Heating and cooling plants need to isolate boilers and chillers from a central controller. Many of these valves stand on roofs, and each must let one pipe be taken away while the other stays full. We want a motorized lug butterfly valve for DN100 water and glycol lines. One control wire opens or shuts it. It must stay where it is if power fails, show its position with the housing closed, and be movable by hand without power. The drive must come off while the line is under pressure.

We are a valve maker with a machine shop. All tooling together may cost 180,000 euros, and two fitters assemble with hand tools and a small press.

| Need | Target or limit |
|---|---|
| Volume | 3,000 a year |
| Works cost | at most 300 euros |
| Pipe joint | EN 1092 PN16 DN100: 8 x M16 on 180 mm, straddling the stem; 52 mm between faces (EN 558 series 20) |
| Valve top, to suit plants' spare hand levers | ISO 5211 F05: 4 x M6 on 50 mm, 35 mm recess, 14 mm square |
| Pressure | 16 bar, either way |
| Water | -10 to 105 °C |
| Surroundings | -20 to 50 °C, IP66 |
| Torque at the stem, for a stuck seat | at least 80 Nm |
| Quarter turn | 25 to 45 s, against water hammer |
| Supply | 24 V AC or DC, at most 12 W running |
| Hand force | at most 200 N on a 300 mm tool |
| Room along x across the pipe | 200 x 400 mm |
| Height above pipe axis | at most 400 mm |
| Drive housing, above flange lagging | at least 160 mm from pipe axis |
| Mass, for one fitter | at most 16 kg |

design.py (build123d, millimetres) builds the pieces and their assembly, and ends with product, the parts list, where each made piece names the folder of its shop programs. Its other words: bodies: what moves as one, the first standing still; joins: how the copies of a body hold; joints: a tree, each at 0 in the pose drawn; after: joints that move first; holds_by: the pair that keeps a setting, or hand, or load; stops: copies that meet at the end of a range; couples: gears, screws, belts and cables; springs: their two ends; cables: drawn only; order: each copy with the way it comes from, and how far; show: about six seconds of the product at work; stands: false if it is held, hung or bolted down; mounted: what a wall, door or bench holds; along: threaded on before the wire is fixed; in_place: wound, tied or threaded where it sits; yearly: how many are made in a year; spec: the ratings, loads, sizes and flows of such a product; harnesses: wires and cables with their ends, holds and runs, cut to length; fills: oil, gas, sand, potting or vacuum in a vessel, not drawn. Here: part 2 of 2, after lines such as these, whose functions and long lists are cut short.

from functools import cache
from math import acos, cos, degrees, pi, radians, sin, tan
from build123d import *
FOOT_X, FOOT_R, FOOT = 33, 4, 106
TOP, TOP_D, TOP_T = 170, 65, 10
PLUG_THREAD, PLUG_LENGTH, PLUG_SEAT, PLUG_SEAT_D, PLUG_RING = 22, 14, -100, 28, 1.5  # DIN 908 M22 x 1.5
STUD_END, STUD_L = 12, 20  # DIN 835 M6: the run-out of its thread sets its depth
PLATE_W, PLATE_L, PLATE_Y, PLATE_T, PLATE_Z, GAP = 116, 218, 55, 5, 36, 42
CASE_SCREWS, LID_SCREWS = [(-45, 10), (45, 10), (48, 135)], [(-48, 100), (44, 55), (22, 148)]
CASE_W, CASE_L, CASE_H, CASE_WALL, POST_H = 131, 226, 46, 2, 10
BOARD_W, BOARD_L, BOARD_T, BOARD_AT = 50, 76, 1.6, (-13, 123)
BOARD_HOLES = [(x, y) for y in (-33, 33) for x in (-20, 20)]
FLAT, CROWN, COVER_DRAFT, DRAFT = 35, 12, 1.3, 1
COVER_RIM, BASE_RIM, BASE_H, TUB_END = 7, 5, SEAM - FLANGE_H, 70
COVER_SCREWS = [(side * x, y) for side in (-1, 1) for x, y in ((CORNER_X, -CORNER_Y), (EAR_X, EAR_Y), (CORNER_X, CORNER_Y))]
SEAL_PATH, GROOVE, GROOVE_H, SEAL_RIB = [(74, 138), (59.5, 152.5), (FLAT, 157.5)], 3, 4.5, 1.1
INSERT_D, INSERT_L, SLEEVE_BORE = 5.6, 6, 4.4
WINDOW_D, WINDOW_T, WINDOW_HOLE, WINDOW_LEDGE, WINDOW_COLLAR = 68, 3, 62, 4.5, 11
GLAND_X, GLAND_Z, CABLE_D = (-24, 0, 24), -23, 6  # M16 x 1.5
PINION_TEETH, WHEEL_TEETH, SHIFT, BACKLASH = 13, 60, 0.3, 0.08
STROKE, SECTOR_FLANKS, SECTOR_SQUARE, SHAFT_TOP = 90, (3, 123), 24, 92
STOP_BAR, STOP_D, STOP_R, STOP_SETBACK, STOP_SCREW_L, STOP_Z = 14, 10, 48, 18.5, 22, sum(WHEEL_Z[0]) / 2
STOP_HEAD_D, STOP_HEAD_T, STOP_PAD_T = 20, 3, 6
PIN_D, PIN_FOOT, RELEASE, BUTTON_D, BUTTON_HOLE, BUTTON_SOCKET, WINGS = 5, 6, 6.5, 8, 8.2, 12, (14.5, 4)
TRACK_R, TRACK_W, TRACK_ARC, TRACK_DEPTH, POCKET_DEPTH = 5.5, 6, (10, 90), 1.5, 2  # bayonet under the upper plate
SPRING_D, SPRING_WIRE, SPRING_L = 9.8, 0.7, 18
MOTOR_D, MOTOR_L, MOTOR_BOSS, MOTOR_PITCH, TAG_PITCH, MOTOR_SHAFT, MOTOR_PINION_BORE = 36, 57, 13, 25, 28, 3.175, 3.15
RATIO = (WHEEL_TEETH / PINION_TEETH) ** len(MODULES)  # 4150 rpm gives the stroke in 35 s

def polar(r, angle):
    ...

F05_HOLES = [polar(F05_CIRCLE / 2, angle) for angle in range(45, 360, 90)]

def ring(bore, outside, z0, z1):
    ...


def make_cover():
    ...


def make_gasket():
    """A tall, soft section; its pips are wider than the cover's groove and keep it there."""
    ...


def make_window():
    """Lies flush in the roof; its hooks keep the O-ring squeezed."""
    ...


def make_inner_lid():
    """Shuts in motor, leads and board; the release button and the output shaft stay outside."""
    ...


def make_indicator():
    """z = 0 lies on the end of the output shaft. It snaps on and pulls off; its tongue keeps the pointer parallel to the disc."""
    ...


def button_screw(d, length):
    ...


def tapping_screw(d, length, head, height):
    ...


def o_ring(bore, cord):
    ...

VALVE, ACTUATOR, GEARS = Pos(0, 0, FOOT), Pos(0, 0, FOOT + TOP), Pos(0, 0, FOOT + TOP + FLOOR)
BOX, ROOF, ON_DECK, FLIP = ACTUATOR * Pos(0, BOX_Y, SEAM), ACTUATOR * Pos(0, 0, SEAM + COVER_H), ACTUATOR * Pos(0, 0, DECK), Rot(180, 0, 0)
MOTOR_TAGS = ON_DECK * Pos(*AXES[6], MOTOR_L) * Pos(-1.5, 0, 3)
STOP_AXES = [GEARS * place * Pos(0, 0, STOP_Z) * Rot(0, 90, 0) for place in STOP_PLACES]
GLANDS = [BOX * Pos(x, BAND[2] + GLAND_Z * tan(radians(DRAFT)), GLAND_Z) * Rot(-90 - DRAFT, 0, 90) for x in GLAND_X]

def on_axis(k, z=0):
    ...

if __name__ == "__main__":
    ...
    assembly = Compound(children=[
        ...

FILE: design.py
        *[ON_DECK * Pos(*BOARD_AT) * Pos(*at, POST_H + BOARD_T) * tapping_screw(2.9, 9.5, 5.5, 2.4) for at in BOARD_HOLES],  # Board screw
        ON_DECK * Pos(0, 0, CASE_WALL) * make_inner_lid(),  # Inner lid-1
        *[ON_DECK * Pos(*at, 2 * CASE_WALL) * button_screw(4, 8) for at in LID_SCREWS],  # Lid screw
        GEARS * Pos(0, 0, SHAFT_TOP) * make_indicator(),  # Indicator-1
        BOX * make_cover(),  # Cover-1
        *[BOX * Pos(*at) * ring(SLEEVE_BORE, INSERT_D, 0, COVER_RIM) for at in COVER_SCREWS],  # Cover sleeve
        BOX * Pos(0, 0, GROOVE_H / 2) * make_gasket(),  # Gasket-1
        ROOF * make_window(),  # Window-1
        ROOF * Pos(0, 0, -(WINDOW_T + WINDOW_LEDGE) / 2) * o_ring(64, 2),  # Window O-ring-1
        *[BOX * Pos(*at, COVER_RIM) * button_screw(4, 12) for at in COVER_SCREWS],  # Cover screw
    ])


def copies(name, last, first=1):
    return [f"{name}-{k}" for k in range(first, last + 1)]


def put(names, way, travel):
    return {"put": [names] if isinstance(names, str) else names, "from": way, "travel": travel}


def point(place):
    return list(place.position)


UP, DOWN, REAR, FRONT = [0, 0, 1], [0, 0, -1], [0, *polar(1, -DRAFT)], [0, *polar(-1, -DRAFT)]
GEAR_STEEL = "alloy steel 42CrMo4"  # bought quenched and tempered
MOTOR = "DC motor 555, 24 V 0.48 A, 8 W at 4150 rpm, with spark suppressor, knurled shaft"
STOP_SCREW = "buffer stop screw M6x22, 8.8, with a bonded polyurethane pad 20x6, 95 Shore A"
MADE = {
    "Body": ("ductile iron", "#1c1c1c paint"),
    "Seat": ("rubber EPDM", "black rubber"),
    "Disc": ("stainless steel 316", "#5c5d56 stainless steel"),  # its casting grade 1.4408
    "Upper stem": ("stainless steel 420", "stainless steel"),
    "Lower stem": ("stainless steel 420", "stainless steel"),
    "Retainer": ("stainless steel 304", "stainless steel"),
    "Mounting flange": ("aluminium A380", "aluminium"),
    "Base": ("PP", "#9d9d9d plastic"),  # base and cover take a UV-stabilised grade
    "Cover": ("PP", "#f26a24 plastic"),
    "Gasket": ("rubber EPDM", "black rubber"),  # 40 Shore A
    "Window": ("PC", "clear"),
    "Lower plate": ("mild steel S235", "zinc steel"),
    "Upper plate": ("mild steel S235", "zinc steel"),
    "Pillar": ("free-cutting steel 11SMnPb30", "zinc steel"),
    "Stop post": ("free-cutting steel 11SMnPb30", "zinc steel"),
    "Output shaft": (GEAR_STEEL, "steel"),
    "Sector": (GEAR_STEEL, "steel"),
    "Fifth pinion": (GEAR_STEEL, "steel"),
    "Fourth pinion": (GEAR_STEEL, "steel"),
    "Third pinion": (GEAR_STEEL, "steel"),
    "Large wheel": (GEAR_STEEL, "steel"),
    "Small wheel": (GEAR_STEEL, "steel"),
    "Release gear": ("acetal (POM)", "white plastic"),
    "First gear": ("acetal (POM)", "white plastic"),
    "Motor pinion": ("brass C360", "brass"),
    "Axle": ("stainless steel 420", "stainless steel"),
    "Release spindle": ("stainless steel 420", "stainless steel"),
    "Release spring": ("spring steel", "steel"),
    "Release button": ("PA6", "black plastic"),
    "Inner case": ("PC-ABS V0", "#c8c8c8 plastic"),
    "Inner lid": ("PC-ABS V0", "#c8c8c8 plastic"),
    "Indicator": ("ABS", "black plastic"),
    "Control board": ("FR4", "green plastic"),
}
TRAIN = ["valve", "fifth", "fourth", "third", "second", "first", "motor"]
MESHES = [["Sector-1", "Fifth pinion-1"], ["Large wheel-1", "Fourth pinion-1"], ["Small wheel-1", "Third pinion-1"],
          ["Small wheel-2", "Release gear-1"], ["Release gear-1", "First gear-1"], ["First gear-1", "Motor pinion-1"]]
IN_LOWER_PLATE = ["Main bush-1", "Large bush-1", *copies("Small bush", 2), *copies("Stop post", 2), "Axle-1"]
IN_UPPER_PLATE = ["Top bush-1", "Large bush-2", *copies("Small bush", 4, 3)]

product = {
    "name": "Motorized lug butterfly valve DN100 PN16",
    "yearly": 3000,
    "pieces": {
        **{name: {"folder": name.lower().replace(" ", "_"), "material": material, "finish": finish} for name, (material, finish) in MADE.items()},
        "Stem bush": {"bought": "filament-wound bush 16x20x15, PTFE lined", "material": "PTFE", "finish": "white plastic"},  # its shell is glass epoxy
        "Main bush": {"bought": "flanged bush 28x33x22, oiled bronze", "material": "sintered bronze", "finish": "bronze"},
        "Top bush": {"bought": "flanged bush 20x24x16, oiled bronze", "material": "sintered bronze", "finish": "bronze"},
        "Large bush": {"bought": "flanged bush 16x20x16, oiled bronze", "material": "sintered bronze", "finish": "bronze"},
        "Small bush": {"bought": "flanged bush 6x10x6, oiled bronze", "material": "sintered bronze", "finish": "bronze"},
        "Stem O-ring": {"bought": "ORING 17x2", "material": "rubber EPDM"},
        "Flange O-ring": {"bought": "ORING 72x3", "material": "rubber EPDM"},
        "Output O-ring": {"bought": "ORING 28x3", "material": "rubber NBR"},
        "Window O-ring": {"bought": "ORING 64x2", "material": "silicone", "finish": "white rubber"},
        "Sealing ring": {"bought": "sealing ring DIN 7603 A22x27", "material": "copper", "finish": "copper"},
        "Plug": {"bought": "screw plug DIN 908 M22x1.5", "material": "stainless steel 316", "finish": "stainless steel",
                 "threads": [{"male": True, "d": PLUG_THREAD, "pitch": 1.5, "from": [0, 0, 0], "to": [0, 0, -PLUG_LENGTH]}]},
        # Studs and machine screws, except those of cover, lid and stops, go in with thread lock
        "Retainer screw": {"bought": "ISO7380 M3x8", "finish": "stainless steel"},
        "Stud": {"bought": "stud DIN 835 M6x20, A4-70", "material": "stainless steel 316", "finish": "stainless steel",
                 "threads": [{"male": True, "d": 6, "pitch": 1, "from": [0, 0, z0], "to": [0, 0, z1]} for z0, z1 in ((0, STUD_END), (-4, -STUD_L))]},
        "Stud nut": {"bought": "nylon-insert nut DIN 985 M6, A2", "material": "stainless steel 304", "finish": "stainless steel",
                     "threads": [{"male": False, "d": 6, "pitch": 1, "from": [0, 0, 0], "to": [0, 0, 4.5]}]},
        "Cover screw": {"bought": "ISO7380 M4x12", "finish": "stainless steel"},
        "Flange screw": {"bought": "ISO7380 M6x16"},
        "Pillar screw": {"bought": "ISO7380 M6x16"},
        "Motor screw": {"bought": "ISO7380 M3x8"},
        "Case screw": {"bought": "ISO7380 M4x6"},
        "Lid screw": {"bought": "ISO7380 M4x8"},
        "Base screw": {"bought": "TAPPING 4.2x16"},
        "Board screw": {"bought": "TAPPING 2.9x9.5"},
        "Insert": {"bought": "heat-set insert M4x6 for a 5.6 hole, knurled", "material": "brass C360", "finish": "brass",
                   "threads": [{"male": False, "d": 4, "pitch": 0.7, "from": [0, 0, 0], "to": [0, 0, -INSERT_L]}]},
        # Each sleeve stands on its insert, so that the screw's preload bypasses the plastic
        "Cover sleeve": {"bought": "knurled compression limiter 4.4x5.6x7", "material": "stainless steel 304", "finish": "stainless steel"},
        # The pad gives 1 mm, in which the current rises to its limit and the motor is braked
        "Stop screw": {"bought": STOP_SCREW, "material": "bolt steel 23MnB4", "finish": "zinc steel",
                       "threads": [{"male": True, "d": 6, "pitch": 1, "from": [0, 0, STOP_HEAD_T], "to": [0, 0, STOP_HEAD_T + STOP_SCREW_L]}]},
        "Stop pad": {"bought": STOP_SCREW, "material": "rubber PU", "finish": "black rubber"},
        "Stop nut": {"bought": "ISO4032 M6"},
        "Sector washer": {"bought": "support washer DIN 988 22x32x2", "material": "spring steel", "finish": "steel"},
        "Circlip": {"bought": "circlip DIN 471 22x1.2", "material": "spring steel", "finish": "blackened steel"},
        "Gland": {"bought": "cable gland M16x1.5, IP68, for cable 4 to 10", "material": "PA6", "finish": "grey plastic",
                  "threads": [{"male": True, "d": 16, "pitch": 1.5, "from": [0, 0, 0], "to": [0, 0, -8]}]},
        "Gland washer": {"bought": "sealing washer 16x19x1.2", "material": "rubber EPDM", "finish": "black rubber"},
        "Gland nut": {"bought": "gland lock nut M16x1.5, nickel-plated brass", "material": "brass C360", "finish": "chrome",
                      "threads": [{"male": False, "d": 16, "pitch": 1.5, "from": [0, 0, 0], "to": [0, 0, 3]}]},
        "Gland blank": {"bought": "blanking plug 6 for cable glands", "material": "PA6", "finish": "grey plastic"},
        "Motor": {"bought": MOTOR, "finish": "zinc steel", "grams": 160,
                  "threads": [{"male": False, "d": 3, "pitch": 0.5, "from": [0, y, 0], "to": [0, y, 5]} for y in (-MOTOR_PITCH / 2, MOTOR_PITCH / 2)]},
        "Motor shaft": {"bought": MOTOR, "finish": "steel"},
    },
    "bodies": {
        "frame": ["Body-1"],
        # The lower stem is a plain pin that may also stand still, and the O-ring may slip
        "valve": ["Disc-1", "Upper stem-1", "Lower stem-1", "Stem O-ring-1", "Output shaft-1", "Sector-1", "Sector washer-1", "Circlip-1", "Indicator-1"],
        "fifth": ["Fifth pinion-1", "Large wheel-1"],
        "fourth": ["Fourth pinion-1", "Small wheel-1"],
        "third": ["Third pinion-1", "Small wheel-2"],
        "second": ["Release gear-1"],
        "first": ["First gear-1"],
        "motor": ["Motor shaft-1", "Motor pinion-1"],
        "spindle": ["Release spindle-1", "Release spring-1"],
        "button": ["Release button-1"],
    },
    "joins": [
        # Bushes are sold over size for H7 seats, and drawn at their nominal size
        *[[name, "Body-1", "press"] for name in copies("Stem bush", 3)],
        *[[name, "Base-1", "press"] for name in copies("Insert", 6)],  # knurled and melted in
        *[[name, "Cover-1", "press"] for name in copies("Cover sleeve", 6) + ["Gasket-1"]],
        *[[name, "Lower plate-1", "press"] for name in IN_LOWER_PLATE],
        *[[name, "Upper plate-1", "press"] for name in IN_UPPER_PLATE],
        *[[f"Gland blank-{k}", f"Gland-{k + 1}", "press"] for k in (1, 2)],  # the cap nut closes the seal on them
        ["Seat-1", "Body-1", "press"],  # its channel wraps the tongue, and disc and pipe flanges press it home
        # Wheels and motor pinion sit on knurls
        ["Large wheel-1", "Fifth pinion-1", "press"],
        ["Small wheel-1", "Fourth pinion-1", "press"],
        ["Small wheel-2", "Third pinion-1", "press"],
        ["Motor pinion-1", "Motor shaft-1", "press"],
        *[[f"Stop pad-{k}", f"Stop screw-{k}", "glue"] for k in (1, 2)],  # sold bonded; it is only ever pressed
        ["Window-1", "Cover-1", "snap"],
        ["Indicator-1", "Output shaft-1", "snap"],
    ],
    "joints": [
        # Pressed down, the release gear leaves its wheel, so that a spanner can turn the output shaft
        {"name": "release", "type": "slide", "on": "frame", "moves": "spindle", "at": point(on_axis(4)), "axis": DOWN, "range": [0, RELEASE]},
        {"name": "latch", "type": "hinge", "on": "spindle", "moves": "button", "at": point(on_axis(4, GAP)), "axis": UP, "range": [0, TRACK_ARC[1]],
         "after": {"release": RELEASE}, "holds_by": ["Release button-1", "Upper plate-1"]},
        # The stop screws trim each end by 3 degrees either way; they are set by the disc and locked
        {"name": "valve", "type": "hinge", "on": "frame", "moves": "valve", "at": point(GEARS), "axis": UP, "range": [0, STROKE]},
        *[{"name": TRAIN[k], "type": "hinge", "on": "spindle" if k == 4 else "frame", "moves": TRAIN[k], "at": point(on_axis(k, 30)), "axis": UP} for k in range(1, 6)],
        {"name": "motor", "type": "hinge", "on": "frame", "moves": "motor", "at": point(on_axis(6, GAP)), "axis": UP, "range": [0, STROKE * RATIO]},
    ],
    # Third follows second only while the release is up
    "couples": [{"follows": TRAIN[k], "drive": TRAIN[k + 1], "ratio": -PINION_TEETH / WHEEL_TEETH, "between": MESHES[k]} for k in range(5, -1, -1)],
    "stops": [
        {"joint": "valve", "at": 0, "between": ["Sector-1", "Stop pad-1"]},
        {"joint": "valve", "at": STROKE, "between": ["Sector-1", "Stop pad-2"]},
        {"joint": "release", "at": 0, "between": ["Release button-1", "Upper plate-1"]},
        {"joint": "release", "at": RELEASE, "between": ["Release spindle-1", "Lower plate-1"]},
    ],
    "springs": [{"copy": "Release spring-1", "from": ["frame", point(on_axis(4))], "to": ["spindle", point(on_axis(4, SPRING_L))]}],
    "order": [
        {"put": ["Body-1"]},
        put("Stem bush-1", DOWN, 50),
        put("Stem bush-2", DOWN, 20),
        put("Stem bush-3", UP, 40),
        put("Seat-1", [-1, 0, 0], 60),  # folded to pass the tongue
        put("Disc-1", [-1, 0, 0], 50),
        put("Lower stem-1", DOWN, 95),
        put("Sealing ring-1", DOWN, 10),
        put("Plug-1", DOWN, 25),
        {"group": "stem", "steps": [{"put": ["Upper stem-1"]}, put("Stem O-ring-1", UP, 35), put("Retainer-1", [-1, 0, 0], 30)]},
        put("@stem", UP, 160),
        put(copies("Retainer screw", 2), UP, 20),
        {"group": "lower frame", "steps": [
            {"put": ["Lower plate-1"]},
            put(IN_LOWER_PLATE + copies("Pillar", 4), UP, 25),
            *[put([f"Stop screw-{k}", f"Stop pad-{k}"], list(-Plane(place).z_dir), 25) for k, place in enumerate(STOP_AXES, 1)],
            *[put(f"Stop nut-{k}", list(Plane(place).z_dir), 25) for k, place in enumerate(STOP_AXES, 1)],
            put(copies("Pillar screw", 4), DOWN, 20)]},
        {"group": "output", "steps": [
            {"put": ["Output shaft-1"]},
            put("Sector-1", UP, 95),
            put("Sector washer-1", UP, 85),
            {"put": ["Circlip-1"], "in_place": "opened"}]},
        {"group": "fifth", "steps": [{"put": ["Fifth pinion-1"]}, put("Large wheel-1", UP, 45)]},
        {"group": "fourth", "steps": [{"put": ["Fourth pinion-1"]}, put("Small wheel-1", UP, 25)]},
        {"group": "third", "steps": [{"put": ["Third pinion-1"]}, put("Small wheel-2", UP, 20)]},
        {"group": "motor", "steps": [{"put": ["Motor-1", "Motor shaft-1"]}, put("Motor pinion-1", DOWN, 10)]},
        {"group": "upper frame", "steps": [
            {"put": ["Upper plate-1"]},
            put(IN_UPPER_PLATE, DOWN, 20),
            put("@motor", UP, 20),
            put(copies("Motor screw", 2), DOWN, 12)]},
        {"group": "cover", "steps": [
            {"put": ["Cover-1"]},
            put(copies("Cover sleeve", 6), DOWN, 10),
            put("Window O-ring-1", UP, 10),
            put("Window-1", UP, 20),
            put("Gasket-1", DOWN, 10)]},
        {"group": "actuator", "steps": [
            {"put": ["Mounting flange-1"]},
            put(copies("Stud", 4), DOWN, 15),
            put(["Flange O-ring-1", "Output O-ring-1"], UP, 25),
            put("Base-1", UP, 25),
            put(copies("Insert", 6), UP, 10),
            put(copies("Gland washer", 3), REAR, 10),
            put(copies("Gland", 3), REAR, 15),
            put(copies("Gland nut", 3), FRONT, 10),
            put(copies("Gland blank", 2), REAR, 20),
            put("@lower frame", UP, 45),
            put(copies("Flange screw", 4) + copies("Base screw", 6), UP, 25),
            put("@output", UP, 90),
            put("@fifth", UP, 55),
            put("@fourth", UP, 55),
            put("Release spring-1", UP, 50),
            put("Release spindle-1", UP, 55),
            put("Release gear-1", UP, 30),
            put("@third", UP, 55),
            put("First gear-1", UP, 25),
            put("Release button-1", UP, 20),  # then all teeth, the axle and the spindle are greased
            put("@upper frame", UP, 65),
            put(copies("Pillar screw", 8, 5), UP, 20)]},
        put("@actuator", UP, 30),
        *[{"put": [name], "path": [[0, 0, TOP_T - STUD_L - 0.1], [x, y, 0]]} for name, (x, y) in zip(copies("Stud nut", 4), F05_HOLES)],
        put("Inner case-1", UP, 105),  # once the stops are set
        put(copies("Case screw", 3), UP, 15),
        put("Control board-1", UP, 15),
        put(copies("Board screw", 4), UP, 15),
        put("Inner lid-1", UP, 70),
        put(copies("Lid screw", 3), UP, 15),
        put("Indicator-1", UP, 20),
        put("@cover", UP, 100),
        put(copies("Cover screw", 6), UP, 20),
    ],
    "fills": [{"in": "Inner case-1", "of": "synthetic gear grease NLGI 2", "litres": 0.02}],  # on the gears, for life
    "show": [{"move": {"motor": STROKE * RATIO}, "seconds": 3.5, "steady": True}, {"move": {"motor": 0}, "seconds": 3.5, "steady": True}],
    "harnesses": [{
        "name": "Motor leads",
        "after": "Board screw-4",
        "ends": {"board": {"board": "Control board-1", "ref": "J2"},
                 "motor": {"on": "Motor-1", "by": "solder", "at": point(MOTOR_TAGS), "out": [-1, 0, 0], "row": [0, 1, 0], "pitch": TAG_PITCH}},
        "runs": [["board", 78, "motor"]],
        "wires": [["M1", "board.1", "motor.1", "AWG24 red", 0.53], ["M2", "board.2", "motor.2", "AWG24 black", 0.53]],
    }, {
        "name": "Supply",  # goes on to the transformer and the controller
        "after": "Board screw-4",
        "ends": {"terminals": {"board": "Control board-1", "ref": "J1"},
                 "plant": {"by": "open", "at": point(GLANDS[0] * Pos(0, 0, 45)), "out": FRONT}},
        # The gland's mouth only guides the cable; its seal grips it
        "holds": {name: {"by": "Gland-1", "at": point(GLANDS[0] * Pos(0, 0, z)), "along": REAR} for name, z in (("mouth", -7), ("grip", 19))},
        "runs": [["terminals", 102, "mouth", 26, "grip", 26, "plant"]],
        "cables": [{"kind": "3x0.75 cable", "d": CABLE_D, "from": "terminals", "to": "plant",
                    "cores": [["GND", "1", "1", "black", 0.6], ["SUPPLY", "2", "2", "red", 0.6], ["Y", "3", "3", "white", 0.01]]}],
    }],
    "spec": {
        "volts": 24, "watts": 9, "ip": 66, "size": [172, 360, 458],  # running; 13 W for a moment at the stops
        # A lug valve, with the length between faces of a wafer valve
        "mates": [["Body-1", "wafer valve 100"], ["Body-1", "PCD 180"], ["Body-1", "F05 valve top"], ["Output shaft-1", "F05 actuator", point(ACTUATOR), DOWN]],
        "work": [{"drive": "motor", "by": "motor", "out": "valve", "travel": STROKE, "newtons": 90000, "rated": 18.4}],  # N mm: 8 W at 4150 rpm
        "loads": [{"joint": "valve", "newton_metres": 90}, {"in": "Body-1", "bar": 16}, {"on": "Disc-1", "newtons": 13300, "way": [1, 0, 0]}],
        "flows": [{"of": "water", "bar": 16, "in": [-22, 20, FOOT], "out": [22, 20, FOOT], "open": {"motor": STROKE * RATIO}, "shut": {"motor": 0}, "bore": 35}],
    },
    "stands": False,
    "mounted": ["Body-1"],
}
